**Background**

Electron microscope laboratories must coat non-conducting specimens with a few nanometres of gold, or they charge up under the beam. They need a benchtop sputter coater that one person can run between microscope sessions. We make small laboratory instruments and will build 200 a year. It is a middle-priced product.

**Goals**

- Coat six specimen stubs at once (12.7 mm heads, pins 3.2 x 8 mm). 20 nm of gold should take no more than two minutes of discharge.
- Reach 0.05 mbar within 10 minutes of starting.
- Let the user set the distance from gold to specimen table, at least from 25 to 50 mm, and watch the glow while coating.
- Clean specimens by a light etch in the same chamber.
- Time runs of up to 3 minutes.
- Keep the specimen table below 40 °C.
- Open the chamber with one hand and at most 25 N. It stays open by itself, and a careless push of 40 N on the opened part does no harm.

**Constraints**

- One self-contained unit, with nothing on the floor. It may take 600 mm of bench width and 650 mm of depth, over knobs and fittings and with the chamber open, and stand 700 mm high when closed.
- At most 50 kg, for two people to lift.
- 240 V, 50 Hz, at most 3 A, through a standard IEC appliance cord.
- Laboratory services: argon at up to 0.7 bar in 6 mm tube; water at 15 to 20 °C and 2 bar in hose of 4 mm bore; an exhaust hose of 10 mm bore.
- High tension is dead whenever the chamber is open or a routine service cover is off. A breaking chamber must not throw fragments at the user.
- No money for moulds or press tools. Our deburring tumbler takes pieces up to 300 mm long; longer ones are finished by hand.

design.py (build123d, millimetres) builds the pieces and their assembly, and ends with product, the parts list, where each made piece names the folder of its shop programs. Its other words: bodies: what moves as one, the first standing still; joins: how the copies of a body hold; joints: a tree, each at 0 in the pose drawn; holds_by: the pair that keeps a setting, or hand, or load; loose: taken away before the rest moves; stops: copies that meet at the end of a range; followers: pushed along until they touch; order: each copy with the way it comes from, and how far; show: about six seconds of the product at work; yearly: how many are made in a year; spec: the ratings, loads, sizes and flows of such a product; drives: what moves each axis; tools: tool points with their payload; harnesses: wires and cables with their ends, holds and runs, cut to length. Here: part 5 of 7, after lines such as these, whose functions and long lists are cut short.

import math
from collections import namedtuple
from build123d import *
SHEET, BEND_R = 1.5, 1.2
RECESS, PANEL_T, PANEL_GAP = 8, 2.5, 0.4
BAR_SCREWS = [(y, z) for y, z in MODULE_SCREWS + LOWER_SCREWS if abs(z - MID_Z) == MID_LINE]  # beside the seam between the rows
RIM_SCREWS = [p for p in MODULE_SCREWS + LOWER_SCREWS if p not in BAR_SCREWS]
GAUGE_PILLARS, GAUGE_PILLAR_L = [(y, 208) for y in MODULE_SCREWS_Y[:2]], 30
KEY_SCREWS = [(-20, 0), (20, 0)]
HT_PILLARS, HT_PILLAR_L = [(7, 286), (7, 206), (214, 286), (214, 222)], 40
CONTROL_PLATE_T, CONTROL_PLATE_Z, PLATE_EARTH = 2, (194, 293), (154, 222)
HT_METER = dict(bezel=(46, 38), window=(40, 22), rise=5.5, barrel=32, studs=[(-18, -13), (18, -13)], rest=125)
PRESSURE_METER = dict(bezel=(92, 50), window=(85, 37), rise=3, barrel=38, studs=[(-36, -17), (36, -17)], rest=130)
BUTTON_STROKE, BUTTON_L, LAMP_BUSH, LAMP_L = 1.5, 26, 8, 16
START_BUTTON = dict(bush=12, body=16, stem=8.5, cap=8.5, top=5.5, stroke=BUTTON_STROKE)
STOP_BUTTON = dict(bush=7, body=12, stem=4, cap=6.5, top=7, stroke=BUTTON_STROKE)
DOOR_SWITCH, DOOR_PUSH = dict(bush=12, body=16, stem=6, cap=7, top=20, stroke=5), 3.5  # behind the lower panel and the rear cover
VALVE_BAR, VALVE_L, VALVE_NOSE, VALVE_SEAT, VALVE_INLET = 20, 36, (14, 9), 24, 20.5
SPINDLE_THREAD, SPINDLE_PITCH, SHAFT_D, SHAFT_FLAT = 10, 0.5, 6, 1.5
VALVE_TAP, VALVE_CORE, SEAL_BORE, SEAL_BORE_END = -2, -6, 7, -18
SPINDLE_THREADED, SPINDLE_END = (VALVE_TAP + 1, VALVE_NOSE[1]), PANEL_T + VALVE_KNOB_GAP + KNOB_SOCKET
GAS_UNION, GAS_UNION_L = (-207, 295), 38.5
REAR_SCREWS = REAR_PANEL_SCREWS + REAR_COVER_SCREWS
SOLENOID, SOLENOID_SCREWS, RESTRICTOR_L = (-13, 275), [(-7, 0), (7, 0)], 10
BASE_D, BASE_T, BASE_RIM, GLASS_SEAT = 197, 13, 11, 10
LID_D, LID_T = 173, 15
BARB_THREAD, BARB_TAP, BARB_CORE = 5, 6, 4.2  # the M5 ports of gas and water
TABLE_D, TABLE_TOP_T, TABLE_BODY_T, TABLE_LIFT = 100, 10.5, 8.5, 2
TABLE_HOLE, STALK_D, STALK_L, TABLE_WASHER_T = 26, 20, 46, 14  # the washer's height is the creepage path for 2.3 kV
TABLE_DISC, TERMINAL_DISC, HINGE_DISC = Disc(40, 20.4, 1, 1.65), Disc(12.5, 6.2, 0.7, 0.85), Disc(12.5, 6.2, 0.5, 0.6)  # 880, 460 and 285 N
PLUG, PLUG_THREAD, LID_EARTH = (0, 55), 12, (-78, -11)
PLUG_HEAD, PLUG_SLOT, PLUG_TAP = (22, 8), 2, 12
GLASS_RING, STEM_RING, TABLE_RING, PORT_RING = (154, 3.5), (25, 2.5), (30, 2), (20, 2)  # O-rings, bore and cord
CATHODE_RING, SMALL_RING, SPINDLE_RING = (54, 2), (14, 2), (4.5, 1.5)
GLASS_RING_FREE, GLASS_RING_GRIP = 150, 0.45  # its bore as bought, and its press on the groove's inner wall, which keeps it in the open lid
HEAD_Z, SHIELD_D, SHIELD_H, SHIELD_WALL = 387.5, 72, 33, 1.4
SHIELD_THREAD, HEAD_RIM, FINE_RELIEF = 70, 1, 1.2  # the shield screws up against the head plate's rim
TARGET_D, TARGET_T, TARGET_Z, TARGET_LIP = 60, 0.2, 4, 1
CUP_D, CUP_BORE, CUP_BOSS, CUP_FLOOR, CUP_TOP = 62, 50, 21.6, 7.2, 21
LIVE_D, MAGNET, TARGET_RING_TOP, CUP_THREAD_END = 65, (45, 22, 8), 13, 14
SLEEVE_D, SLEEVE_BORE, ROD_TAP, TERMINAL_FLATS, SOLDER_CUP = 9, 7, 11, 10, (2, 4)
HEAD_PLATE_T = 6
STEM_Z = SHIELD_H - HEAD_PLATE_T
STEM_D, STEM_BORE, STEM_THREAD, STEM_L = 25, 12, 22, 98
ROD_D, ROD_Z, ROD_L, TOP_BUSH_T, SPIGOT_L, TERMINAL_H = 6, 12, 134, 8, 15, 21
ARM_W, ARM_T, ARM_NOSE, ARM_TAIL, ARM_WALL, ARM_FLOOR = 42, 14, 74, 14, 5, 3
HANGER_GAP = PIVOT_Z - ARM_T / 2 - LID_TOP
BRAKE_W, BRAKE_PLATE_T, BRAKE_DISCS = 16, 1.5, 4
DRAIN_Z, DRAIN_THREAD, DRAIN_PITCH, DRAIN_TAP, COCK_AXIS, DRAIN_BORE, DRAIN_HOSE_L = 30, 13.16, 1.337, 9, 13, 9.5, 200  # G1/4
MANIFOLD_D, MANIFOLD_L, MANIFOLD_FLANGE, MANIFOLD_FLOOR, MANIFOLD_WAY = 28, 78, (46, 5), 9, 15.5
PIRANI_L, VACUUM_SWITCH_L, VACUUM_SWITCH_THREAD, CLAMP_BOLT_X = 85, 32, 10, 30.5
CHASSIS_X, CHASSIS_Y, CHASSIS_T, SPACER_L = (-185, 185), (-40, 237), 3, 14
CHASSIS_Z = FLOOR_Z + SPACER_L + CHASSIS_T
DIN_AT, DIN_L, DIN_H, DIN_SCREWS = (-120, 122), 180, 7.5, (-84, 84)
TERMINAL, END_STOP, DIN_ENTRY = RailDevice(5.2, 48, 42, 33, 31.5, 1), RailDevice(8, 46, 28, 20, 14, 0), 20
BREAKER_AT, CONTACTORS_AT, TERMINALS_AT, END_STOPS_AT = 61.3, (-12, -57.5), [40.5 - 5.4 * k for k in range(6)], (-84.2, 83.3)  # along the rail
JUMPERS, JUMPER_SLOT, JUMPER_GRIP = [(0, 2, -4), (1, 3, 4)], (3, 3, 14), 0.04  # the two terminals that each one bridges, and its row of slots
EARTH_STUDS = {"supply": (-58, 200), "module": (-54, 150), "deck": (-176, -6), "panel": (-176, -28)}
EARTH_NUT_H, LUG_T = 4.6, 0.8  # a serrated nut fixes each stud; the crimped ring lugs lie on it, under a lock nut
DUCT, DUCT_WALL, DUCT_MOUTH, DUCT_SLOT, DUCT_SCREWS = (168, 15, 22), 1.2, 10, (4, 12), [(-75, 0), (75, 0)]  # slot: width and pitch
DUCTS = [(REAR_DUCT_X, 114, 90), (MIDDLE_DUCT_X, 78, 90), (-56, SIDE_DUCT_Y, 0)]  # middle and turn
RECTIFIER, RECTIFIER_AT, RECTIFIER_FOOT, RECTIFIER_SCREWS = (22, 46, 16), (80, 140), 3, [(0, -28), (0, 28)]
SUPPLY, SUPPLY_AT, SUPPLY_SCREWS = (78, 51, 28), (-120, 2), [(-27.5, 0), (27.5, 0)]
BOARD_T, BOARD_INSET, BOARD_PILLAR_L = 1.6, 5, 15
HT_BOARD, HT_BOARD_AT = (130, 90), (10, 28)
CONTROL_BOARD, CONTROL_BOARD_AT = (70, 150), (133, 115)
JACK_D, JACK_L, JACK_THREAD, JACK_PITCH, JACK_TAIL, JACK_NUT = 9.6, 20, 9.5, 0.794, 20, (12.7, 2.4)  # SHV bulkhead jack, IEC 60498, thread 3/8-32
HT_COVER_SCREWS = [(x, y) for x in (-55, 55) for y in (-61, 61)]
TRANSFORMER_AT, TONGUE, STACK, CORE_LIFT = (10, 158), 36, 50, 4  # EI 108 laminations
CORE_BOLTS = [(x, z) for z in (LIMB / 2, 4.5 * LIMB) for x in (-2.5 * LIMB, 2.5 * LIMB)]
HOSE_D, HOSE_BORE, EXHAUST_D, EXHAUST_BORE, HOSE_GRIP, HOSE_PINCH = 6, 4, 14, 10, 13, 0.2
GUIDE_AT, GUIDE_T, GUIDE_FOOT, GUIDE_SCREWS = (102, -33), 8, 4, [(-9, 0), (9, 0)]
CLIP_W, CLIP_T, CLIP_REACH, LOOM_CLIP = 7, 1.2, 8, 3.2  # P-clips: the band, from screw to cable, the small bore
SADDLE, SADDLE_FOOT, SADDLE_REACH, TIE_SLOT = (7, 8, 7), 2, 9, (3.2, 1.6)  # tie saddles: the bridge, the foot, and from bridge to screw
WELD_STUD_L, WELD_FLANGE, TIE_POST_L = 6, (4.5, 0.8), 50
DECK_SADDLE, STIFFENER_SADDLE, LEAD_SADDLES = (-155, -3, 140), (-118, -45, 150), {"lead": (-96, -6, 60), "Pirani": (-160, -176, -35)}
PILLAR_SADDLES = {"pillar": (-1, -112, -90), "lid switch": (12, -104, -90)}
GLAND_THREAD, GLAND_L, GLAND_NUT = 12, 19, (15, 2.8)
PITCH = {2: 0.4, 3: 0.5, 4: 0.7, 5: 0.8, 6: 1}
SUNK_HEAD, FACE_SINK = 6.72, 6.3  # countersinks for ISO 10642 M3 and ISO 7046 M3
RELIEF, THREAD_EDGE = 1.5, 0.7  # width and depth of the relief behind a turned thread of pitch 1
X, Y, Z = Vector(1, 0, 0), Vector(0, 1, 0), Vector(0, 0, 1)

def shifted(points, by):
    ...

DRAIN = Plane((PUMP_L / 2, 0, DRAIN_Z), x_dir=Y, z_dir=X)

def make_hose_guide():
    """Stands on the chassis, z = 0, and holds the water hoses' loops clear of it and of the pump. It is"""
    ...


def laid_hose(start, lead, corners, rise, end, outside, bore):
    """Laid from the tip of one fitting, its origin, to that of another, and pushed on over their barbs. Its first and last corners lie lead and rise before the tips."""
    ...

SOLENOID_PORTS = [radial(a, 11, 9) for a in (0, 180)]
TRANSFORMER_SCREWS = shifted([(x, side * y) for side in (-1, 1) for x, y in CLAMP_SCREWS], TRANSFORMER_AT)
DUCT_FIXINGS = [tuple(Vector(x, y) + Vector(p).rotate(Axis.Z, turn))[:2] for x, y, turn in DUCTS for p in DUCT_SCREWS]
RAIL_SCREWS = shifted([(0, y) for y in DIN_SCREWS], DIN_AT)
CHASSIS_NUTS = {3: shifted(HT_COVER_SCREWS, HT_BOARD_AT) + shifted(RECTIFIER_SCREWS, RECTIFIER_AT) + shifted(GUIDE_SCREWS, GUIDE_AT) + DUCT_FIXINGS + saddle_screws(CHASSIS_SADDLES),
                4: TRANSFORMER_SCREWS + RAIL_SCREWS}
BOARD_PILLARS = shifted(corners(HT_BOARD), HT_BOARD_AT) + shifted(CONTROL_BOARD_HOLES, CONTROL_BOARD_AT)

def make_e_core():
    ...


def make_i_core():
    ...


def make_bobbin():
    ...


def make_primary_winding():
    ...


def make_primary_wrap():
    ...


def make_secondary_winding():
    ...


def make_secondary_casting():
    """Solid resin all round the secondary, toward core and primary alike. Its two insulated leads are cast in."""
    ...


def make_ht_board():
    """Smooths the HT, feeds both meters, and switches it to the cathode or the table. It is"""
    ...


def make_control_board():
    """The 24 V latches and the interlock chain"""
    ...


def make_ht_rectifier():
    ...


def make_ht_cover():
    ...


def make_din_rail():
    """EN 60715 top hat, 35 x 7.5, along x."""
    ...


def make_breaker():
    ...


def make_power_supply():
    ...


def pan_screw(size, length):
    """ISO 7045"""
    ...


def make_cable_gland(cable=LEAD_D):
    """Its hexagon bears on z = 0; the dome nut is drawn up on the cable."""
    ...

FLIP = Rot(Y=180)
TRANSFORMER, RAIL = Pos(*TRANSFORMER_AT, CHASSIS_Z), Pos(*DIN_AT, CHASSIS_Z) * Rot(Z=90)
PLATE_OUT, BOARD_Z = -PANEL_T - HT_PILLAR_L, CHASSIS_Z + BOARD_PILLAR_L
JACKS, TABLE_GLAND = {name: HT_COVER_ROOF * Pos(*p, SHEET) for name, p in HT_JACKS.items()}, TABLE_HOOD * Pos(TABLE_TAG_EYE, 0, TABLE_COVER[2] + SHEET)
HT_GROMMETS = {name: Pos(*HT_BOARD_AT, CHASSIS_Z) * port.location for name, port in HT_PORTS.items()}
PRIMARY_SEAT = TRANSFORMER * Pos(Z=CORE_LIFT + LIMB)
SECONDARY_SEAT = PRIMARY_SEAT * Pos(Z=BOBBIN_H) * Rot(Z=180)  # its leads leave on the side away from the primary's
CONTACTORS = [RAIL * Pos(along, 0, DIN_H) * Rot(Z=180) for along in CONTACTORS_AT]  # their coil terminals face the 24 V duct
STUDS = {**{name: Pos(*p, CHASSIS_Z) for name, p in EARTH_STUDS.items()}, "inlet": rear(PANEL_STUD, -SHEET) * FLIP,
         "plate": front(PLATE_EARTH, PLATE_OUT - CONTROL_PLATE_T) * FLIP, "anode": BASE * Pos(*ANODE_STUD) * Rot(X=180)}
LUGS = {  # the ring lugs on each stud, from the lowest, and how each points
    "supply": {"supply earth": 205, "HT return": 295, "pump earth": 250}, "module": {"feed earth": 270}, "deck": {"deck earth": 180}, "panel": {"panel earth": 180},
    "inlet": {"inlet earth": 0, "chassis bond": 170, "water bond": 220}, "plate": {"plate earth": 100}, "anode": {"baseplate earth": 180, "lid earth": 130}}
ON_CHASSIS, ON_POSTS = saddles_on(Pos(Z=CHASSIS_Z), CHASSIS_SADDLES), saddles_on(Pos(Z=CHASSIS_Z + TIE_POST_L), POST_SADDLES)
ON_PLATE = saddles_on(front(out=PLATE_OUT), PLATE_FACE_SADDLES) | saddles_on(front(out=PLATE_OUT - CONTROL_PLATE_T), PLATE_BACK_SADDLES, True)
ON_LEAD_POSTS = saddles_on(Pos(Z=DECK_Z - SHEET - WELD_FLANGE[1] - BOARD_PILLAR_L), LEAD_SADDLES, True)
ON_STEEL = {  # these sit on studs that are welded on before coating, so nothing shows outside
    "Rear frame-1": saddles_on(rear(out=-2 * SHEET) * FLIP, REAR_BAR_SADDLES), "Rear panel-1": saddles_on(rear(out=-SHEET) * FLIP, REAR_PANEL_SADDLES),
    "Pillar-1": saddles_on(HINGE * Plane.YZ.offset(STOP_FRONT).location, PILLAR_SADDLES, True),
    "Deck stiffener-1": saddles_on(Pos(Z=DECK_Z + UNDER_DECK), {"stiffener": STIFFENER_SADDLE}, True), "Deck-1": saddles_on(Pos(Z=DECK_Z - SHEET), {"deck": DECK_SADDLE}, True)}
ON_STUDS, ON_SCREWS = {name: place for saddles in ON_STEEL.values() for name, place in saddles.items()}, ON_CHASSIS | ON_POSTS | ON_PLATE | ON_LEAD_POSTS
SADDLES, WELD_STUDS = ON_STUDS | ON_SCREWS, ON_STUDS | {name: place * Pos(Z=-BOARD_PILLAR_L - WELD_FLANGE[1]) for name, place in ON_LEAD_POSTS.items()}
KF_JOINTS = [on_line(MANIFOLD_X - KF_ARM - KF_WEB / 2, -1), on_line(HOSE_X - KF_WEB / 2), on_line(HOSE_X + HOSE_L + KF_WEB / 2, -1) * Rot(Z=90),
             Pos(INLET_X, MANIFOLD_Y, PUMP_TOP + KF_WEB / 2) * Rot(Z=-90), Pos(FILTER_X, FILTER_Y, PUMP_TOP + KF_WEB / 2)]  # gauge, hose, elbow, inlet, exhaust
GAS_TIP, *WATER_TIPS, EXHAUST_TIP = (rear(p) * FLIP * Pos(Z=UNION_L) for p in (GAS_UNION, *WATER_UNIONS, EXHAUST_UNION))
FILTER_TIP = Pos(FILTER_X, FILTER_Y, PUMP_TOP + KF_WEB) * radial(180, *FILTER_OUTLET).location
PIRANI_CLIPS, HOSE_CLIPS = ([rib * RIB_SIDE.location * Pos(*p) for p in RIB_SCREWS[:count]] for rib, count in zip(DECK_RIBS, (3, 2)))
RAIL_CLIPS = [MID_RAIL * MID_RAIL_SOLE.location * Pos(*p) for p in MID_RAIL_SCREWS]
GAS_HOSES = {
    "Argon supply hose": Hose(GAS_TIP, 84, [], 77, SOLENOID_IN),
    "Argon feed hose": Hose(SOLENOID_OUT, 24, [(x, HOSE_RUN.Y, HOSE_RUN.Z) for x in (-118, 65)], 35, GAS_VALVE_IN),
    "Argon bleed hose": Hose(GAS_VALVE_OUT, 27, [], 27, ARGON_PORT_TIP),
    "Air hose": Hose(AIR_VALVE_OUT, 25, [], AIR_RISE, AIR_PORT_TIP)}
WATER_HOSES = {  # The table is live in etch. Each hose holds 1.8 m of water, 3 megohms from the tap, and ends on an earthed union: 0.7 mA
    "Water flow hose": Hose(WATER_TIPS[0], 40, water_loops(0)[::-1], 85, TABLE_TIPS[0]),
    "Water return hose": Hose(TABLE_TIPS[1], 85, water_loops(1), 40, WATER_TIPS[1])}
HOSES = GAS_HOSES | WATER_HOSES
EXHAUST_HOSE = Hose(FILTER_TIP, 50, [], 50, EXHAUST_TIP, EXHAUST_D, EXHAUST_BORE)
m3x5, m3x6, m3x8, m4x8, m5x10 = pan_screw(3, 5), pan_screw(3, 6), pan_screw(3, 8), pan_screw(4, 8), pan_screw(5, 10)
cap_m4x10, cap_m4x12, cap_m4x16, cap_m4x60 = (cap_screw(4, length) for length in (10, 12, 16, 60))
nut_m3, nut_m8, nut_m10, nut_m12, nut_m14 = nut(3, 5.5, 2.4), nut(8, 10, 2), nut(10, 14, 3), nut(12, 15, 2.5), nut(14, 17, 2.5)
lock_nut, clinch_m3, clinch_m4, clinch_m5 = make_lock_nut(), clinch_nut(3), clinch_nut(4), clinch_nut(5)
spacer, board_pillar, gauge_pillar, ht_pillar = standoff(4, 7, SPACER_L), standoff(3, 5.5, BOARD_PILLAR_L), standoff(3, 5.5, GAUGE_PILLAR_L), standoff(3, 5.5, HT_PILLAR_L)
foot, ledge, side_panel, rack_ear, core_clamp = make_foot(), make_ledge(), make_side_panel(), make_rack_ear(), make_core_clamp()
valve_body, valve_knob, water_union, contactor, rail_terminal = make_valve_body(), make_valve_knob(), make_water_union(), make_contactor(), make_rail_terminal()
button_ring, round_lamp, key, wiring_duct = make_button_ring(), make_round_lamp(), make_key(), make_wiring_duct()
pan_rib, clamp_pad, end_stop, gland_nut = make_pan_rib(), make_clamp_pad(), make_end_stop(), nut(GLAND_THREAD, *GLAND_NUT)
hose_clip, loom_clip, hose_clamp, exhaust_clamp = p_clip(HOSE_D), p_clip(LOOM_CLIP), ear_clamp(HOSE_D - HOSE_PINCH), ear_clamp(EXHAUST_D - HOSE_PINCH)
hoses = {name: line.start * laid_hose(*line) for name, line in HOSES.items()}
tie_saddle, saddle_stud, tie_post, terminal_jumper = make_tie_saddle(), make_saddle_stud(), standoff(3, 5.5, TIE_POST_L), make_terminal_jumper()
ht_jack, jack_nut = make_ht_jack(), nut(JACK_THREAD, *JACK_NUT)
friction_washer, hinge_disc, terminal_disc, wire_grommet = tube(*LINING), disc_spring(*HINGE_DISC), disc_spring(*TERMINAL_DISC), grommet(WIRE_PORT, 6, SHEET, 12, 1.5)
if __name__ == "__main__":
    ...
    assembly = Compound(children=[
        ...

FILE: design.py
        *[place * Pos(Z=EARTH_NUT_H + len(LUGS[name]) * LUG_T) * lock_nut for name, place in STUDS.items()],  # Earth tag nut
        *[place * tie_saddle for place in SADDLES.values()],  # Tie saddle
        *[place * saddle_stud for place in WELD_STUDS.values()],  # Saddle stud
        *[place * Pos(Z=SADDLE_FOOT) * nut_m3 for place in ON_STUDS.values()],  # Saddle nut
        *[place * Pos(Z=SADDLE_FOOT) * m3x8 for place in ON_SCREWS.values()],  # Saddle screw
        *[place * Pos(Z=-CONTROL_PLATE_T) * FLIP * clinch_m3 for place in ON_PLATE.values()],  # Plate nut
        *[place * FLIP * tie_post for place in ON_POSTS.values()],  # Tie post
        *[place * Pos(Z=-TIE_POST_L - CHASSIS_T) * FLIP * m3x8 for place in ON_POSTS.values()],  # Post screw
        *[place * Pos(Z=-BOARD_PILLAR_L) * board_pillar for place in ON_LEAD_POSTS.values()],  # Lead post
        *[Pos(x, y, CHASSIS_Z) * Rot(Z=turn) * wiring_duct for x, y, turn in DUCTS],  # Wiring duct
        *[Pos(*p, CHASSIS_Z + DUCT_WALL) * m3x6 for p in DUCT_FIXINGS],  # Duct screw
        Pos(*RECTIFIER_AT, CHASSIS_Z) * make_ht_rectifier(),  # HT rectifier-1
        *[Pos(*p, CHASSIS_Z + RECTIFIER_FOOT) * m3x8 for p in shifted(RECTIFIER_SCREWS, RECTIFIER_AT)],  # Rectifier screw
        RAIL * make_din_rail(),  # DIN rail-1
        *[Pos(*p, CHASSIS_Z + 1) * m4x8 for p in RAIL_SCREWS],  # Rail screw
        RAIL * Pos(BREAKER_AT, 0, DIN_H) * make_breaker(),  # Breaker-1
        *[place * contactor for place in CONTACTORS],  # Contactor
        *[RAIL * Pos(x, 0, DIN_H) * rail_terminal for x in TERMINALS_AT],  # Rail terminal
        *[RAIL * Pos((TERMINALS_AT[a] + TERMINALS_AT[b]) / 2, y, DIN_H + TERMINAL.depth) * terminal_jumper for a, b, y in JUMPERS],  # Terminal jumper
        *[RAIL * Pos(x, 0, DIN_H) * end_stop for x in END_STOPS_AT],  # End stop
        Pos(*SUPPLY_AT, CHASSIS_Z) * make_power_supply(),  # Power supply-1
        *[Pos(*p, CHASSIS_Z - CHASSIS_T) * FLIP * m3x6 for p in shifted(SUPPLY_SCREWS, SUPPLY_AT)],  # Supply screw
        *[Pos(*p, CHASSIS_Z) * board_pillar for p in BOARD_PILLARS],  # Board standoff
        *[Pos(*p, CHASSIS_Z - CHASSIS_T) * FLIP * m3x8 for p in BOARD_PILLARS],  # Standoff screw
        *[Pos(*p, BOARD_Z + BOARD_T) * m3x6 for p in BOARD_PILLARS],  # Board screw
        Pos(*HT_BOARD_AT, BOARD_Z) * make_ht_board(),  # HT board-1
        Pos(*CONTROL_BOARD_AT, BOARD_Z) * make_control_board(),  # Control board-1
        Pos(*HT_BOARD_AT, CHASSIS_Z) * make_ht_cover(),  # HT cover-1
        *[Pos(*p, CHASSIS_Z + SHEET) * m3x6 for p in shifted(HT_COVER_SCREWS, HT_BOARD_AT)],  # HT cover screw
        *[place * wire_grommet for place in HT_GROMMETS.values()],  # Wire grommet
        *[place * ht_jack for place in JACKS.values()],  # HT jack
        *[place * Pos(Z=-SHEET) * FLIP * jack_nut for place in JACKS.values()],  # Jack nut
        TABLE_GLAND * make_cable_gland(),  # Cable gland-1
        TABLE_GLAND * Pos(Z=-SHEET) * FLIP * gland_nut,  # Gland nut-1
        TRANSFORMER * Pos(Z=CORE_LIFT) * make_e_core(),  # E core-1
        TRANSFORMER * Pos(Z=CORE_LIFT) * make_i_core(),  # I core-1
        PRIMARY_SEAT * make_bobbin(),  # Bobbin-1
        PRIMARY_SEAT * make_primary_winding(),  # Primary winding-1
        PRIMARY_SEAT * make_primary_wrap(),  # Primary wrap-1
        SECONDARY_SEAT * make_secondary_winding(),  # Secondary winding-1
        SECONDARY_SEAT * make_secondary_casting(),  # Secondary casting-1
        *[TRANSFORMER * Rot(Z=turn) * core_clamp for turn in (0, 180)],  # Core clamp
        *[TRANSFORMER * Pos(x, STACK / 2 + SHEET, CORE_LIFT + z) * Rot(X=-90) * cap_m4x60 for x, z in CORE_BOLTS],  # Core bolt
        *[TRANSFORMER * Pos(x, -STACK / 2 - SHEET, CORE_LIFT + z) * Rot(X=90) * lock_nut for x, z in CORE_BOLTS],  # Core nut
        *[Pos(*p, CHASSIS_Z + SHEET) * m4x8 for p in TRANSFORMER_SCREWS],  # Transformer screw

        hoses["Argon supply hose"],  # Argon supply hose-1
        hoses["Argon feed hose"],  # Argon feed hose-1
        hoses["Argon bleed hose"],  # Argon bleed hose-1
        hoses["Air hose"],  # Air hose-1
        hoses["Water flow hose"],  # Water flow hose-1
        hoses["Water return hose"],  # Water return hose-1
        FILTER_TIP * laid_hose(*EXHAUST_HOSE),  # Exhaust hose-1
        Pos(*GUIDE_AT, CHASSIS_Z) * make_hose_guide(),  # Hose guide-1
        *[Pos(*p, CHASSIS_Z + GUIDE_FOOT) * pan_screw(3, 10) for p in shifted(GUIDE_SCREWS, GUIDE_AT)],  # Guide screw
        *[place * hose_clip for place in HOSE_CLIPS],  # Hose clip
        *[place * loom_clip for place in PIRANI_CLIPS + RAIL_CLIPS],  # Loom clip
        *[place * Pos(Z=2 * CLIP_T) * m3x6 for place in HOSE_CLIPS + PIRANI_CLIPS + RAIL_CLIPS],  # Clip screw
        *[place * Pos(Z=-SHEET) * FLIP * clinch_m3 for place in HOSE_CLIPS + PIRANI_CLIPS + RAIL_CLIPS],  # Clip nut
        *[tip * Pos(Z=-HOSE_GRIP / 2) * hose_clamp for line in HOSES.values() for tip in (line.start, line.end)],  # Hose clamp
        *[tip * Pos(Z=-HOSE_GRIP / 2) * exhaust_clamp for tip in (FILTER_TIP, EXHAUST_TIP)],  # Exhaust clamp
    ])


# ================================================================ Product

GREY, BLACK, STAINED = "#d6d4cd paint", "#1d1e20 paint", "#55303a aluminium"
ALU, ALU_SHEET, STEEL, STAINLESS, BRASS = "aluminium 6061-T6", "aluminium 5052-H32", "steel DC01", "stainless steel 304", "brass C360"
MILD_STEEL, FREE_STAINLESS = "mild steel S235", "stainless steel 303"


def made(material, finish, *names, **more):
    return {name: {"folder": name.lower().replace(" ", "_"), "material": material, "finish": finish, **more} for name in names}


def stock(standard, *names, **more):
    return {name: {"bought": standard, **more} for name in names}


def unit(sold_as, name, material, finish, grams, *threads, **more):
    return {name: {"bought": sold_as, "material": material, "finish": finish, "grams": grams, **({"threads": list(threads)} if threads else {}), **more}}


def male(size, pitch, start, end, on=Location()):
    return {"male": True, "d": size, "pitch": pitch, "from": list((on * Pos(Z=start)).position), "to": list((on * Pos(Z=end)).position)}


def female(*thread):
    return {**male(*thread), "male": False}


def panel_nut(name, size, pitch, flats, height):
    return unit(f"thin panel nut M{size}x{pitch}, hexagon {flats}, {height} thick, brass", name, "brass", "nickel", round(0.003 * flats ** 2 * height, 1), female(size, pitch, 0, height))


def hex_standoff(name, size, length, grams):
    return unit(f"hexagon standoff M{size} x {length}, female-female, brass", name, "brass", "nickel", grams, female(size, PITCH[size], 0, length))


PUMP_UNIT = "two-stage rotary vane pump 3 m3/h, KF16, low oil box, with motor 240 V 180 W 1400 rpm and thermal cut-out"
MOUNT_UNIT = "waisted rubber mount 20/14 x 20 M6, two tapped holes, 25 N/mm"  # the pump bounces at 14 Hz, and runs at 23
RING_UNIT, CLAMP_UNIT = "centering ring KF16, stainless with FKM O-ring", "KF16 clamp, two hinged aluminium halves, swing bolt M5 and wing nut"
PRESSURE_UNIT, METER_UNIT = "moving-coil panel meter 92 x 50, 1 mA", "moving-coil panel meter 46 x 38, 1 mA"
START_UNIT, STOP_UNIT = "push button switch 12 mm, momentary, normally open, 24 V 2 A", "push button switch 7 mm, momentary, normally closed, 24 V 1 A"
TIMER_UNIT, KEY_UNIT = "analogue panel timer 48 x 48, 0 to 5 min, 24 V DC 1 W", "push button switch bank, four latching keys at 14 mm, 24 V 1 A"
VARIAC_UNIT, SWITCH_UNIT = "variable transformer 240 V 1 A, 240 VA, bush mounted", "subminiature microswitch 20 x 10 x 6.4, 5 A 250 V, solder"
ROCKER_UNIT = "rectangular rocker switch 21 x 24, cut-out 19.2 x 22, 2-pole, 6 A 250 V, 4.8 mm tabs"
DOOR_UNIT, COCK_UNIT = "plunger door switch 12 mm, normally open, 5 mm travel, 24 V 2 A, 2.8 mm tabs", "angle drain cock G1/4, quarter turn, hose 10 mm, brass"

pieces = {
    **made(STEEL, GREY, "Tray", "Deck", "Ledge", "Pan rib", "Side panel", "Rear panel", "Pillar", "Pillar cover", "Arm cover"),
    **made(STEEL, BLACK, "Front frame", "Rear frame", "Middle rail", "Switch bracket"),
    **made(STEEL, "zinc steel", "Core clamp"),
    **made(MILD_STEEL, "zinc steel", "Deck stiffener"),
    **made(MILD_STEEL, GREY, "Pillar foot"),
    **made(MILD_STEEL, "blackened steel", "Arm stop"),
    **made(MILD_STEEL, "nickel", "Pole piece"),
    **made(ALU_SHEET, BLACK, "Lower panel", "Rack ear", "Gauge panel", "Valve panel", "HT panel"),
    **made(ALU_SHEET, GREY, "Rear cover"),
    **made(ALU_SHEET, "aluminium", "Chassis", "Control plate", "HT cover", "Table cover"),
    **made(ALU, "aluminium", "Baseplate", "Collar", "Terminal cap", "Arm"),
    **made(ALU, "aluminium", "Lid", threads=[female(PLUG_THREAD, 1, 0, PLUG_TAP, Pos(*PLUG))]),
    **made(ALU, STAINED, "Spare shield ring"),
    **made(ALU, STAINED, "Shield", threads=[female(SHIELD_THREAD, 0.75, STEM_Z - HEAD_RIM, SHIELD_H - HEAD_RIM)]),
    # The shield's thread is burnished with dry molybdenum disulphide against galling.
    **made(ALU, STAINED, "Head plate", threads=[female(STEM_THREAD, 1, 0, HEAD_PLATE_T), male(SHIELD_THREAD, 0.75, 0, HEAD_PLATE_T - HEAD_RIM - FINE_RELIEF)]),
    **made(STAINLESS, "stainless", "Lift tab", "Brake plate"),
    **made(STAINLESS, "stainless", "Manifold", threads=[female(VACUUM_SWITCH_THREAD, 1, -MANIFOLD_L, MANIFOLD_FLOOR - MANIFOLD_L)]),
    **made(STAINLESS, "stainless", "Port plug", threads=[male(PLUG_THREAD, 1, RELIEF, LID_T)]),
    **made(STAINLESS, "stainless", "Stem", threads=[male(STEM_THREAD, 1, 0, HEAD_PLATE_T - RELIEF)]),
    **made(STAINLESS, "stainless", "Target ring", threads=[female(CUP_D, 1, TARGET_Z + RELIEF, TARGET_RING_TOP)]),
    **made("stainless steel 17-4PH H1025", "stainless", "Pivot pin"),  # bar bought hardened; the open lid's stop can load the pin to 430 MPa
    **made(FREE_STAINLESS, "stainless", "Push rod"),
    **made(FREE_STAINLESS, "stainless", "Gas needle", "Air spindle", threads=[male(SPINDLE_THREAD, SPINDLE_PITCH, *SPINDLE_THREADED)]),
    **made(BRASS, "brass", "Valve body", threads=[female(SPINDLE_THREAD, SPINDLE_PITCH, VALVE_TAP, VALVE_NOSE[1]), male(VALVE_NOSE[0], 1, RELIEF, VALVE_NOSE[1])]),
    **made(BRASS, "brass", "Clamp pad", "Hanger sleeve"),
    **made("spring steel", "blackened steel", "Hanger spring"),
    **made(BRASS, "brass", "Conductor rod", threads=[male(ROD_D, 1, 0, 12), male(ROD_D, 1, ROD_L - 14, ROD_L)]),
    **made(BRASS, "brass", "Terminal nut", threads=[female(ROD_D, 1, 0, ROD_TAP)]),
    **made("copper", "copper", "Table top", "Table body"),
    **made("brass C260", "tin", "Table tag", "Bonding strap"),
    **made("copper", "copper", "Table stalk", threads=[male(STALK_D, 1, -STALK_L, -BASE_T - TABLE_LIFT)]),
    **made("copper", "copper", "Cathode cup", threads=[male(CUP_D, 1, TARGET_Z + TARGET_T, CUP_THREAD_END), female(ROD_D, 1, CUP_TOP - ROD_TAP, CUP_TOP)]),
    **made("PTFE", "white plastic", "Table bush", "Table washer", "Head insulator", "Rod sleeve"),
    **made("PEEK", "#c8b896 plastic", "Top bush"),  # bears the 900 N that keep the head's O-rings squeezed
    **made("borosilicate glass 3.3", "clear", "Glass cylinder"),
    **made("PC", "clear", "Implosion guard"),
    **made("electrical steel M400-50A", "steel", "E core", "I core"),
    **made("PA12", "white plastic", "Bobbin", "Hose guide"),
    **made("insulation winding", "#d8c060 plastic", "Primary wrap", flexible=True),
    **made("cast epoxy", "#7a3b22 plastic", "Secondary casting"),
    **made("copper winding", "copper", "Primary winding", "Secondary winding"),
    **made("FR4", "green plastic", "HT board", "Control board", "Gauge board"),

    **stock("ISO7045 M3x5", "Pillar cover screw", "Arm top screw", "Screen screw", finish="stainless"),
    **stock("ISO7045 M3x6", "Arm cover screw", "Rear panel screw", "Rear cover screw", "Solenoid screw", "Mode switch screw", "Supply screw", "Board screw", finish="stainless"),
    **stock("ISO7045 M3x6", "HT cover screw", "Table cover screw", "Duct screw", "Gauge board screw", "Control plate screw", "Clip screw", "Lead clip screw", finish="stainless"),
    **stock("ISO7045 M3x6", "Lid earth screw", finish="blackened steel"),
    **stock("ISO7045 M3x8", "Module screw", "Rectifier screw", "Standoff screw", "Saddle screw", "Post screw", finish="stainless"),
    **stock("ISO7045 M3x10", "Guide screw", finish="stainless"),
    **stock("ISO7045 M3x8", "Lower panel screw", finish="blackened steel"),
    **stock("ISO7045 M4x8", "Chassis screw", "Rail screw", "Transformer screw"),
    **stock("ISO7045 M4x8", "Rack screw", finish="blackened steel"),
    **unit("countersunk screw with cross recess, ISO 7046, M3 x 8", "Face screw", "steel", "blackened steel", 0.5, male(3, PITCH[3], (3 - FACE_SINK) / 2, -8)),
    **stock("ISO7045 M5x10", "Foot screw"),
    **stock("ISO4762 M2x8", "Lid switch screw"),
    **stock("ISO4762 M4x10", "Tray screw", "Deck screw", "Manifold screw"),
    **stock("ISO4762 M4x12", "Baseplate screw", "Pillar screw"),
    **stock("ISO4762 M4x16", "Earth stud"),
    **stock("ISO4762 M4x60", "Core bolt"),
    **stock("ISO4762 M6x16", "Pump screw"),  # with thread lock

    **stock("ISO7380 M3x8", "Arm stop screw", "Spindle stop screw", finish="blackened steel"),
    **stock("ISO7380 M3x10", "Stem clamp screw", finish="blackened steel"),
    **stock("ISO7380 M6x8", "Mount screw"),  # with thread lock
    **stock("ISO10642 M3x8", "Tab screw", "Inlet screw", finish="stainless"),
    **stock("ISO10642 M3x16", "Collar screw", finish="stainless"),
    **stock("ISO4026 M4x5", "Cap set screw"),
    **stock("ISO4026 M4x10", "Switch setting screw"),  # set a sixth of a turn past the click while the chamber is pumped down, with thread lock
    **stock("ISO4026 M3x12", "Levelling screw"),
    **stock("ISO4032 M3", "Meter nut", "Inlet nut", "Levelling nut", "Saddle nut"),
    **stock("ISO10511 M4", "Core nut", "Earth tag nut"),
    **stock("ISO4026 M4x20", "Anode stud", finish="stainless"),
    **stock("solder tag M3, tinned brass, 0.5 thick", "Screen tag", material="brass", finish="tin", grams=0.15),
    **stock("bare crimp ring DIN 46234 3-1, tinned copper", "Lid earth tag", material="copper", finish="tin", grams=0.5),
    **unit("earthing nut M4, serrated flange that bites through paint", "Earth nut", "steel", "zinc steel", 1.3, female(4, PITCH[4], 0, EARTH_NUT_H)),
    **stock("ISO4035 M20x1", "Table nut"),
    **stock("ISO7089 M6", "Terminal washer", "Mount washer"),
    **unit("friction washer 16 x 6.2 x 2, moulded brake lining", "Friction washer", "friction lining", "dark grey plastic", 0.7),
    **unit(f"disc spring DIN 2093 B, 12.5 x 6.2 x 0.5, 0.85 high, pressed to {HINGE_DISC.height} as fitted", "Brake spring", "spring steel 51CrV4", "blackened steel", 0.36),
    **unit(f"disc spring DIN 2093 A, 12.5 x 6.2 x 0.7, 1 high, pressed to {TERMINAL_DISC.height} as fitted", "Terminal spring", "spring steel 51CrV4", "blackened steel", 0.51),
    **unit(f"disc spring DIN 2093 C, 40 x 20.4 x 1, 2.3 high, pressed to {TABLE_DISC.height} as fitted", "Table spring", "spring steel 51CrV4", "blackened steel", 7.3),
    **stock("CLINCH M3", "Frame nut", "Rail nut", "Rear frame nut", "Pillar nut", "Small chassis nut", "Clip nut", "Plate nut"),
    **stock("CLINCH M4", "Rack nut", "Ledge nut", "Chassis nut"),
    **stock("CLINCH M5", "Foot nut"),
    # The sliding rings, on the stem and the spindles, are fitted with PFPE vacuum grease.
    **{name: {"bought": f"ORING {bore}x{cord}", "material": "rubber FKM"} for name, (bore, cord) in (
        ("Stem seal", STEM_RING), ("Table seal", TABLE_RING), ("Manifold seal", PORT_RING), ("Cathode seal", CATHODE_RING),
        ("Insulator seal", SMALL_RING), ("Port plug seal", SMALL_RING), ("Vacuum switch seal", SMALL_RING), ("Spindle seal", SPINDLE_RING))},
    **stock(f"O-ring {GLASS_RING_FREE} x {GLASS_RING[1]}, stretched to {GLASS_RING[0]} as fitted", "Glass seal", material="rubber FKM", finish="black rubber"),
    **panel_nut("Lamp nut", 8, 0.75, 10, 2), **panel_nut("Gas union nut", 8, 0.75, 10, 2),
    **panel_nut("Water union nut", 10, 1, 14, 3), **panel_nut("Variable transformer nut", 10, 1, 14, 3),
    **panel_nut("Start switch nut", 12, 0.75, 15, 2.5), **panel_nut("Door switch nut", 12, 0.75, 15, 2.5),
    **panel_nut("Gland nut", GLAND_THREAD, 1.5, *GLAND_NUT), **panel_nut("Holder nut", GLAND_THREAD, 1.5, *GLAND_NUT),
    **panel_nut("Valve nut", 14, 1, 17, 2.5), **panel_nut("Exhaust union nut", 14, 1, 17, 2.5),
    **hex_standoff("Chassis standoff", 4, SPACER_L, 4), **hex_standoff("Board standoff", 3, BOARD_PILLAR_L, 2.5),
    **hex_standoff("Gauge standoff", 3, GAUGE_PILLAR_L, 5), **hex_standoff("Plate standoff", 3, HT_PILLAR_L, 7),
    **hex_standoff("Tie post", 3, TIE_POST_L, 8.5), **hex_standoff("Lead post", 3, BOARD_PILLAR_L, 2.5),

    **unit("rubber foot 25 x 20, screw hole M5, 14 kg", "Foot", "rubber", "black rubber", 9),
    **unit("snap-in cable bush for a 14 mm hole, bore 10, grip 11.5", "Deck bush", "PA66", "black plastic", 0.8, flexible=True),
    **unit("nylon P-clip 6 mm, 7 wide, M3", "Hose clip", "PA66", "black plastic", 0.3, flexible=True),
    **unit("nylon P-clip 5 mm, 7 wide, M3", "Lead clip", "PA66", "black plastic", 0.3, flexible=True),
    **unit("nylon P-clip 3.2 mm, 7 wide, M3", "Loom clip", "PA66", "black plastic", 0.25, flexible=True),
    **unit("cable tie mount, screw fixing M3, for ties to 3 mm", "Tie saddle", "PA66", "white plastic", 0.6),
    **unit("tip-ignition weld stud ISO 13918 PT M3 x 6, mild steel", "Saddle stud", MILD_STEEL, "copper", 0.3, male(3, PITCH[3], 0, WELD_STUD_L)),
    **unit("SHV bulkhead jack, 5 kV, 3/8-32, solder post", "HT jack", "brass and PTFE", "nickel", 11, male(JACK_THREAD, JACK_PITCH, 0, -6)),
    **unit("thin panel nut 3/8-32, hexagon 12.7, serrated, brass", "Jack nut", "brass", "nickel", 1.4, female(JACK_THREAD, JACK_PITCH, 0, JACK_NUT[1])),
    **unit("ear hose clamp 5.3 to 6.5 mm, 5 wide", "Hose clamp", STAINLESS, "stainless", 0.6, flexible=True),
    **stock("ear hose clamp 12.3 to 14.8 mm, 5 wide", "Exhaust clamp", "Drain clamp", material=STAINLESS, finish="stainless", grams=1.1, flexible=True),
    **unit("split strain relief grommet for a 5 mm cable, 8 mm hole, 3 mm panel", "Arm grommet", "PA66", "black plastic", 0.3),
    **unit("rubber grommet for a 9 mm hole, 9 x 6, 1.5 mm panel", "Wire grommet", "rubber", "black rubber", 0.4, flexible=True),
    **unit("rubber grommet for a 20 mm hole, 20 x 16, 1.5 mm panel", "Hose grommet", "rubber", "black rubber", 1.1, flexible=True),
    **unit("strain relief bush for an 11.1 mm hole, cord 5 mm, panel to 2.4", "Cord bush", "PA66", "black plastic", 1.3),
    **unit("wrapped composite bush 6 x 8 x 6", "Pivot bush", "steel and PTFE", "zinc steel", 1),
    **unit("push-on retaining clip for a 6 mm shaft", "Pivot clip", "spring steel", "blackened steel", 0.3, flexible=True),
    **unit("shoulder screw 4 x 8, M3, 12.9", "Shoulder screw", "alloy steel", "blackened steel", 2, male(3, 0.5, -HANGER_GAP - ARM_FLOOR, -HANGER_GAP - ARM_FLOOR - 6)),  # with thread lock
    **unit("ferrite ring magnet 45 x 22 x 8, magnetised along", "Magnet", "ferrite magnet", "dark grey plastic", 47),
    **stock("gold foil sputter target 60 x 0.2", "Target", material="gold", finish="gold"),
    **unit(PUMP_UNIT, "Pump", "aluminium and cast iron", "grey paint", 7900, female(DRAIN_THREAD, DRAIN_PITCH, 0, -DRAIN_TAP - 3, DRAIN.location)),
    **unit(PUMP_UNIT, "Pump motor", "aluminium and steel", "dark grey paint", 4800),
    **unit(PUMP_UNIT, "Pump rotor", "steel", "black plastic", 270),
    **unit(COCK_UNIT, "Drain cock", "brass", "nickel", 42, male(DRAIN_THREAD, DRAIN_PITCH, 0, -DRAIN_TAP)), **unit(COCK_UNIT, "Drain cock plug", "brass", "nickel", 14),
    **unit("barbed hose plug 10 mm", "Hose plug", "PA66", "white plastic", 2),
    **unit(MOUNT_UNIT, "Mount lower plate", "zinc steel", "zinc steel", 5.8, female(6, 1, 0, 6)),
    **unit(MOUNT_UNIT, "Mount upper plate", "zinc steel", "zinc steel", 5.8, female(6, 1, 0, 6)),
    **unit(MOUNT_UNIT, "Mount rubber", "rubber CR, 40 shore a", "black rubber", 3.7, flexible=True),
    **unit("oil mist filter KF16, 3 m3/h, 10 mm outlet", "Mist filter", "aluminium", "grey paint", 150),
    **unit("KF16 radius elbow, 90 degrees, 40 to each face", "Elbow", STAINLESS, "stainless", 85),
    **unit("vacuum bellows hose KF16, 100 long", "Bellows hose", "stainless steel 316", "stainless", 63),
    **unit("vacuum flange with weld stub KF16, 30 long", "Weld stub", STAINLESS, "stainless", 37),
    **unit("vacuum gauge KF16, Pirani, 24 V 1 W, RJ45 socket", "Pirani head", "stainless steel and plastics", "grey paint", 107),
    **unit("vacuum switch M10x1 with O-ring groove, 24 V 1 A, 2.8 mm tabs", "Vacuum switch", "stainless steel and plastics", "stainless", 70, male(VACUUM_SWITCH_THREAD, 1, 0, -8)),
    **unit(RING_UNIT, "Centring ring", STAINLESS, "stainless", 2.5), **unit(RING_UNIT, "Centring seal", "rubber FKM", "black rubber", 2.6, flexible=True),
    **unit(CLAMP_UNIT, "KF clamp half", "aluminium", "aluminium", 22), **unit(CLAMP_UNIT, "KF clamp bolt", "zinc steel", "zinc steel", 14),
    **unit("hose barb fitting M5, hose 4 mm, straight, brass", "Hose barb", "brass", "brass", 3.4, male(5, 0.8, 0, -4.5)),  # set with thread sealant
    **unit("swivel elbow hose barb fitting M5, hose 4 mm, brass", "Elbow barb", "brass", "brass", 8, male(5, 0.8, 0, -4.5)),
    **stock("polyurethane hose 6 x 4, 10 bar, by the metre", *GAS_HOSES, material="rubber PU", finish="white plastic", flexible=True),
    **stock("polyether polyurethane hose 6 x 4 for water, 10 bar, by the metre", *WATER_HOSES, material="rubber PU", finish="#3c78b4 plastic", flexible=True),
    **stock("oil-resistant rubber hose 14 x 10, by the metre", "Exhaust hose", material="rubber NBR", finish="black rubber", flexible=True),
    **stock("oil-resistant rubber hose 14 x 9.5, by the metre", "Drain hose", material="rubber NBR", finish="black rubber", flexible=True),
    **unit("sintered bronze air filter M5", "Air filter", "bronze", "brass", 4, male(5, 0.8, 0, -4.5)),
    **unit("orifice restrictor fitting M5, male to female, 0.06 mm jewel", "Restrictor", "brass", "brass", 4, male(5, 0.8, 0, -4.5), female(5, 0.8, RESTRICTOR_L - BARB_TAP, RESTRICTOR_L)),
    **unit("bulkhead hose union M10x1, hose 4 mm", "Water union", "brass", "nickel", 14, male(10, 1, 0, -8)),
    **unit("bulkhead hose union M14x1, hose 10 mm", "Exhaust union", "brass", "nickel", 22, male(14, 1, 0, -8)),
    **unit("bulkhead gas union M8x0.75, 6 mm tube", "Gas union", "brass", "nickel", 30, male(8, 0.75, 0, -8), male(10, 1, GAS_UNION_L - 16, GAS_UNION_L - 3)),
    **unit("ribbed cap nut M10x1, 6 mm tube", "Gas union cap", "acetal", "black plastic", 2, female(10, 1, -16, -3)),
    **unit("solenoid valve 2/2, M5, 24 V DC 2 W, closed at rest, 2.8 mm tabs", "Solenoid valve", "brass and plastics", "black plastic", 75,
           *[female(5, 0.8, 0, -6, port.location) for port in SOLENOID_PORTS], *[female(3, 0.5, 0, 5.5, Pos(*p)) for p in SOLENOID_SCREWS]),
    **unit("IEC appliance inlet C14, 10 A, with fuse T 3.15 A, screwed, 6.3 mm tabs", "Mains inlet", "PA6", "black plastic", 18),
    **unit(ROCKER_UNIT, "Mains switch", "PA66", "black plastic", 4.9), **unit(ROCKER_UNIT, "Mains rocker", "PA66", "black plastic", 1.6),
    **unit("panel fuse holder 5 x 20, M12, with fuse T 0.8 A 250 V, 4.8 mm tabs", "Fuse holder", "PA66", "black plastic", 6, male(GLAND_THREAD, 1.5, 0, -9)),
    **unit("brass cable gland M12 x 1.5 with screen contact, cable 3 to 6.5 mm", "Cable gland", "brass", "nickel", 15, male(GLAND_THREAD, 1.5, 0, -6)),
    **unit("snap-on end stop for a DIN rail, 8 wide", "End stop", "PA6-GF30 V0", "grey plastic", 6),
    **unit("DIN rail 35 x 7.5, 180 long", "DIN rail", "zinc steel", "zinc steel", 64),
    **unit("open slotted wiring duct 15 x 22, 168 long", "Wiring duct", "PVC", "grey plastic", 14),
    **unit("circuit breaker 2-pole C4 240 V", "Breaker", "PA6-GF30 V0", "light grey plastic", 200),
    **unit("snap-on contactor for a DIN rail, 3-pole 9 A 400 V, coil 24 V DC 2.4 W, clamps for two wires", "Contactor", "PA6-GF30 V0", "light grey plastic", 130),
    **unit("snap-on feed-through terminal for a DIN rail, 2.5 mm2, 24 A 800 V", "Rail terminal", "PA6-GF30 V0", "light grey plastic", 7.3),
    **unit("insulated plug-in jumper for rail terminals, poles 1 and 3, 24 A", "Terminal jumper", "copper and PA66", "red plastic", 1.5),
    **unit("enclosed power supply 24 V 25 W, 1.1 A, 78 x 51 x 28", "Power supply", "aluminium", "aluminium", 170, *[female(3, 0.5, 0, 4, Pos(*p)) for p in SUPPLY_SCREWS]),
    **unit("potted bridge rectifier module 6 kV 0.2 A, with solder posts", "HT rectifier", "epoxy resin", "black plastic", 28),
    **unit(PRESSURE_UNIT, "Pressure meter", "ABS", "black plastic", 90, *[male(3, 0.5, 0, -9, Pos(*p)) for p in PRESSURE_METER["studs"]]),
    **unit(PRESSURE_UNIT, "Pressure meter dial", "aluminium", "white paint", 8), **unit(PRESSURE_UNIT, "Pressure meter window", "acrylic", "clear", 4),
    **unit(METER_UNIT, "HT meter", "ABS", "black plastic", 40, *[male(3, 0.5, 0, -9, Pos(*p)) for p in HT_METER["studs"]]),
    **unit(METER_UNIT, "HT meter dial", "aluminium", "white paint", 2), **unit(METER_UNIT, "HT meter window", "acrylic", "clear", 1),
    **unit(START_UNIT, "Start switch", "brass and plastics", "nickel", 10, male(START_BUTTON["bush"], 0.75, -PANEL_T, 3)), **unit(START_UNIT, "Start button", "PA6", "#1f8a4c plastic", 1),
    **unit(STOP_UNIT, "Stop switch", "brass and plastics", "nickel", 5, male(STOP_BUTTON["bush"], 0.75, -PANEL_T, 3)), **unit(STOP_UNIT, "Stop button", "PA6", "#e0424f plastic", 0.3),
    **unit(DOOR_UNIT, "Door switch", "brass and plastics", "nickel", 10, male(DOOR_SWITCH["bush"], 0.75, -PANEL_T, 3)), **unit(DOOR_UNIT, "Door switch plunger", "PA6", "white plastic", 1),
    **unit("round dress nut M7x0.75", "Stop switch nut", "brass", "nickel", 0.8, female(STOP_BUTTON["bush"], 0.75, 0, 3)),
    **unit("panel indicator lamp 8 mm, LED, 24 V DC, amber", "HT lamp", "PC", "#f07018 plastic", 3, male(LAMP_BUSH, 0.75, 0, -12)),
    **unit("panel indicator lamp 8 mm, LED, 24 V DC, green", "Mains lamp", "PC", "#0c7468 plastic", 3, male(LAMP_BUSH, 0.75, 0, -12)),
    **unit("panel indicator lamp 8 mm, square, LED, 24 V DC, amber", "Gauge lamp", "PC", "#f06030 plastic", 3, male(LAMP_BUSH, 0.75, 0, -12)),
    **unit(TIMER_UNIT, "Timer", "PC", "black plastic", 100), **unit(TIMER_UNIT, "Timer dial", "PC", "clear", 5),
    **unit("panel clip for a 48 x 48 instrument", "Timer clip", "PA6", "black plastic", 7),
    **unit(VARIAC_UNIT, "Variable transformer", "steel and copper", "dark grey paint", 1400, male(10, 1, 0, 8)), **unit(VARIAC_UNIT, "Voltage shaft", "steel", "zinc steel", 18),
    **unit("tapered fluted knob 21 x 20 for a 6 mm D shaft, black", "Voltage knob", "ABS", "black plastic", 6),
    **unit("tapered fluted knob 20 x 16 for a 6 mm D shaft, black", "Valve knob", "ABS", "black plastic", 4),
    **unit(KEY_UNIT, "Mode switch", "steel and plastics", "zinc steel", 35, *[female(3, 0.5, 0, 6, Pos(*p)) for p in KEY_SCREWS]),
    **unit(KEY_UNIT, "White key", "ABS", "white plastic", 2), **unit(KEY_UNIT, "Black key", "ABS", "black plastic", 2),
    **unit(SWITCH_UNIT, "Lid switch", "PBT", "black plastic", 1.3), **unit(SWITCH_UNIT, "Lid switch plunger", "PBT", "red plastic", 0.02),
    **unit(SWITCH_UNIT, "Lid switch terminals", "brass", "silver-plated", 0.28),
}


def copies(name, last=1, first=1):
    return [f"{name}-{k}" for k in range(first, last + 1)]


def one(*names, number=1):
    return [f"{name}-{number}" for name in names]


def named(piece, table, *names):
    """The copies of a piece that stand at these places of its table."""
    return [f"{piece}-{list(table).index(name) + 1}" for name in names]


def put(names, *moves, **more):
    """A step of the order; the moves lead from the copies' place outward."""
    way = {"path": [list(m) for m in moves]} if len(moves) > 1 else {"from": list(moves[0].normalized()), "travel": moves[0].length} if moves else {}
    return {"put": names, **way, **more}


def aside(name, steps, *moves):
    """A group that is built aside and then put in."""
    return [{"group": name, "steps": steps}, put([f"@{name}"], *moves)]


def both_sides(name, count, *moves):
    """The first half of the copies from the left, the rest from the right; the moves are those of the right."""
    return [put(copies(name, count // 2), *[Vector(m.X, -m.Y, m.Z) for m in moves]), put(copies(name, count, count // 2 + 1), *moves)]


def with_nuts(names, nuts_from, *moves):
    """Each takes its clinch nuts on the press, and is then put in."""
    return [step for name in names for step in aside(f"{name.lower()} with nuts", [put([name]), put(CLINCHED[name], *nuts_from)], *moves)]


def door_switch(number, inward):
    return [put(one("Switch bracket", number=number), inward * 40), put(one("Door switch", "Door switch plunger", number=number), inward * 40), put(one("Door switch nut", number=number), inward * -40)]


def fit_saddles(names, move):
    fixings = named("Saddle nut", ON_STUDS, *names) if set(names) <= set(ON_STUDS) else named("Saddle screw", ON_SCREWS, *names)
    return [put(named("Tie saddle", SADDLES, *names), move), put(fixings, move)]


def lug_nut(stud):
    return named("Earth tag nut", STUDS, stud)


def kf_ring(number, move):
    return put(one("Centring ring", "Centring seal", number=number), move)


def kf_shut(number, *onward):
    """The clamp's halves close on the flanges from either side, and the bolt swings into their forks."""
    joint = Plane(KF_JOINTS[number - 1])
    return [put([f"KF clamp half-{2 * number}"], joint.y_dir * -24, *onward), put([f"KF clamp half-{2 * number - 1}"], joint.y_dir * 24, *onward),
            put([f"KF clamp bolt-{number}"], joint.x_dir * 24, *onward[-1:])]


CLINCHED = {  # the clinch nuts of each piece
    "Tray-1": copies("Foot nut", 4), **{f"Ledge-{k}": copies("Ledge nut", 3 * k, 3 * k - 2) for k in (1, 2, 3, 4)},
    "Pan rib-3": copies("Clip nut", 2), "Pan rib-2": copies("Clip nut", 5, 3), "Middle rail-1": copies("Clip nut", 7, 6) + copies("Rail nut", len(BAR_SCREWS)),
    "Front frame-1": copies("Rack nut", 4) + copies("Frame nut", len(RIM_SCREWS)), "Rear frame-1": copies("Rear frame nut", len(REAR_SCREWS)),
    "Pillar-1": copies("Pillar nut", 4), "Chassis-1": copies("Small chassis nut", len(CHASSIS_NUTS[3])) + copies("Chassis nut", len(CHASSIS_NUTS[4])),
    "Control plate-1": copies("Plate nut", len(ON_PLATE))}
STUDDED = {sheet: named("Saddle stud", WELD_STUDS, *saddles, *(LEAD_SADDLES if sheet == "Deck-1" else ())) for sheet, saddles in ON_STEEL.items()}  # and its weld studs
transformer_steps = [
    put(one("E core")),
    *aside("primary", [put(one("Bobbin")), put(one("Primary winding"), in_place="wound"), put(one("Primary wrap"), in_place="wound")], Z * 70),
    *aside("secondary", [put(one("Secondary winding")), put(one("Secondary casting"), Z * 40)], Z * 70),  # cast round it in the mould
    put(one("I core"), Z * 30), put(["Core clamp-1"], Y * 40), put(["Core clamp-2"], -Y * 40),
    put(copies("Core bolt", 4), Y * 90), put(copies("Core nut", 4), -Y * 40)]
chassis_steps = [
    put(one("Chassis")), put(CLINCHED["Chassis-1"], -Z * 20), put(copies("Earth stud", len(EARTH_STUDS)), -Z * 20), put(copies("Earth nut", len(EARTH_STUDS)), Z * 20),
    put(one("HT rectifier"), Z * 20), put(copies("Rectifier screw", 2), Z * 20), *fit_saddles(ON_CHASSIS, Z * 20),
    put(copies("Board standoff", len(BOARD_PILLARS)), Z * 20), put(copies("Standoff screw", len(BOARD_PILLARS)), -Z * 20),
    put(one("HT board", "Control board"), Z * 30), put(copies("Board screw", len(BOARD_PILLARS)), Z * 20), put(one("Hose guide"), Z * 90), put(copies("Guide screw", 2), Z * 90),
    put(copies("Wiring duct", len(DUCTS)), Z * 90), put(copies("Duct screw", len(DUCT_FIXINGS)), Z * 90),
    put(one("Power supply"), Z * 90), put(copies("Supply screw", 2), -Z * 20),
    put(one("DIN rail"), Z * 90), put(copies("Rail screw", 2), Z * 90),
    *[put([name], Z * 90) for name in one("Breaker") + copies("Rail terminal", len(TERMINALS_AT)) + copies("Contactor", 2) + copies("End stop", 2)], put(copies("Terminal jumper", 2), Z * 60),
    *aside("transformer", transformer_steps, Z * 100), put(copies("Transformer screw", 4), Z * 100),
    put(copies("Tie post", len(ON_POSTS)), Z * 100), put(copies("Post screw", len(ON_POSTS)), -Z * 20), *fit_saddles(ON_POSTS, Z * 60),
    *aside("HT cover", [put(one("HT cover")), put(copies("HT jack", 2), Z * 30), put(copies("Jack nut", 2), -Z * 70)], Z * 100), put(copies("HT cover screw", 4), Z * 100),
    put(copies("Wire grommet", 4), X * 10, Z * 60), put(["Wire grommet-5"], -X * 10, Z * 60), put(lug_nut("module"), Z * 100)]
pillar_steps = [
    put(one("Pillar")), *both_sides("Pillar nut", 4, -Y * 10, -X * 20), put(one("Pillar foot"), -Z * 20), put(STUDDED["Pillar-1"], -X * 40), *fit_saddles(PILLAR_SADDLES, -X * 40),
    *aside("stop", [put(one("Arm stop")), put(one("Lid switch", "Lid switch plunger", "Lid switch terminals"), -X * 20),
                    put(copies("Lid switch screw", 2), -X * 20), put(one("Push rod"), Z * 50)], -X * 50),
    put(copies("Arm stop screw", 2), X * 20)]
deck_steps = [
    put(one("Deck")), *with_nuts(copies("Ledge", 4, 3), [Z * 20], -Z * 20), *with_nuts(copies("Pan rib", 3, 2), [Y * 10, -Z * 20], -Z * 30), put(STUDDED["Deck-1"], -Z * 30),
    put(one("Baseplate"), Z * 30), *aside("stiffener", [put(one("Deck stiffener")), put(STUDDED["Deck stiffener-1"], -Z * 20)], -Z * 40), put(copies("Baseplate screw", 6), -Z * 40),
    put(one("Anode stud") + copies("Lead post", len(LEAD_SADDLES)), -Z * 40), put(named("Earth nut", STUDS, "anode"), -Z * 40), *fit_saddles(["deck", "stiffener"], -Z * 40), *fit_saddles(ON_LEAD_POSTS, -Z * 40),
    put(copies("Hose clip", 2) + copies("Loom clip", 3), -Z * 30), put(copies("Clip screw", 5), -Y * 12, -Z * 30),
    put(["Table seal-1"], Z * 20), put(one("Table bush"), Z * 30),
    *aside("table", [put(one("Table body")), put(one("Table top"), Z * 20), put(one("Table stalk"), -Z * 20), put(["Table seal-2"], -Z * 50)], Z * 50),
    *[put(one(name), -Z * 40) for name in ("Table washer", "Table tag", "Table spring", "Table nut")], put(copies("Hose barb", 3) + one("Elbow barb"), -Z * 40),
    *aside("manifold", [put(one("Manifold")), put(["Weld stub-1"], -X * 30), put(["Weld stub-2"], X * 30), put(one("Manifold seal"), Z * 20)], -Z * 60),
    put(["Manifold screw-1", "Manifold screw-3"], -Z * 100),
    put(["Manifold screw-2"], -Z * 20, -Y * 40, -Z * 80),
    *aside("vacuum switch", [put(one("Vacuum switch")), put(one("Vacuum switch seal"), Z * 20)], -Z * 30),
    kf_ring(1, -X * 160), put(one("Pirani head"), -X * 160), *kf_shut(1, -Z * 90),
    kf_ring(2, X * 250), put(one("Bellows hose"), X * 250), *kf_shut(2, -Z * 90),
    kf_ring(3, X * 150), put(one("Elbow"), X * 150), *kf_shut(3, Y * 85, -Z * 120),
    # The water hoses are passed through the table cover's grommet and clamped on their barbs before it is screwed on
    *aside("table cover", [put(one("Table cover")), put(one("Cable gland", "Hose grommet"), -Z * 30), put(one("Gland nut"), Z * 70)], -Z * 70), put(copies("Table cover screw", 4), -Z * 90),
    *aside("pillar", pillar_steps, Z * 60), put(copies("Pillar screw", 4), -Z * 120), put(one("Deck bush"), Z * 25, -X * 110)]
cathode_steps = [
    put(one("Cathode cup")), put(one("Magnet"), Z * 30), put(one("Pole piece"), Z * 30), put(one("Cathode seal"), Z * 20), put(one("Conductor rod"), Z * 30),
    put(one("Head insulator"), Z * 160), put(one("Insulator seal"), Z * 160), put(one("Rod sleeve"), Z * 160),
    *aside("stem", [put(one("Stem")), put(one("Head plate"), -Z * 20)], Z * 160),
    put(one("Top bush"), Z * 50), *[put([name], Z * 30) for name in one("Terminal washer") + copies("Terminal spring", 4) + one("Terminal nut")],
    put(one("Target"), -Z * 20), put(one("Target ring"), -Z * 30), put(one("Shield"), -Z * 50)]
lid_steps = [
    put(one("Lid")), put(["Stem seal-1"], -Z * 20), put(["Stem seal-2"], Z * 20), put(["Glass seal-2"], -Z * 20),
    *aside("plug", [put(one("Port plug")), put(one("Port plug seal"), Z * 30)], -Z * 30),
    put(one("Lift tab", "Collar", "Lid earth tag"), Z * 20), put(copies("Tab screw", 2) + copies("Collar screw", 4) + one("Lid earth screw"), Z * 30),
    put(copies("Hanger sleeve", 3), Z * 20), put(copies("Hanger spring", 3), Z * 20),
    *aside("arm", [put(one("Arm")), *both_sides("Pivot bush", 2, Y * 20),
                   put(one("Switch setting screw", "Levelling screw"), Z * 20), put(one("Levelling nut"), Z * 20),
                   *[put([name], Y * 20) for name in copies("Brake spring", BRAKE_DISCS) + one("Brake plate")]], Z * 30),
    put(copies("Shoulder screw", 3), Z * 40), *aside("cathode", cathode_steps, -Z * 130),
    *[put(one(name, number=k), *moves) for k, moves in enumerate([(X * 14, Z * 90), (Y * 90,), (-X * 14, Z * 90), (-Y * 90,)], 1) for name in ("Clamp pad", "Stem clamp screw")]]
gauge_steps = [
    put(one("Gauge panel")), put(one("Pressure meter", "Pressure meter dial", "Pressure meter window"), X * 40), put(one("Gauge lamp"), X * 40),
    put(copies("Meter nut", 2) + one("Lamp nut"), -X * 40), put(copies("Gauge standoff", 2), -X * 40), put(copies("Face screw", 2), X * 20),
    put(one("Gauge board"), -X * 20), put(copies("Gauge board screw", 2), -X * 20)]
valve_steps = [
    put(one("Valve panel")), put(copies("Valve body", 2), -X * 30), put(copies("Valve nut", 2), X * 20),
    *aside("gas needle", [put(one("Gas needle")), put(["Spindle seal-1"], -X * 30)], X * 60),
    *aside("air spindle", [put(one("Air spindle")), put(["Spindle seal-2"], -X * 30)], X * 60),
    put(copies("Spindle stop screw", 2), -Y * 40), put(copies("Valve knob", 2), X * 30), put(copies("Hose barb", 5, 4), -X * 20), put(["Elbow barb-2", "Air filter-1"], Y * 90)]
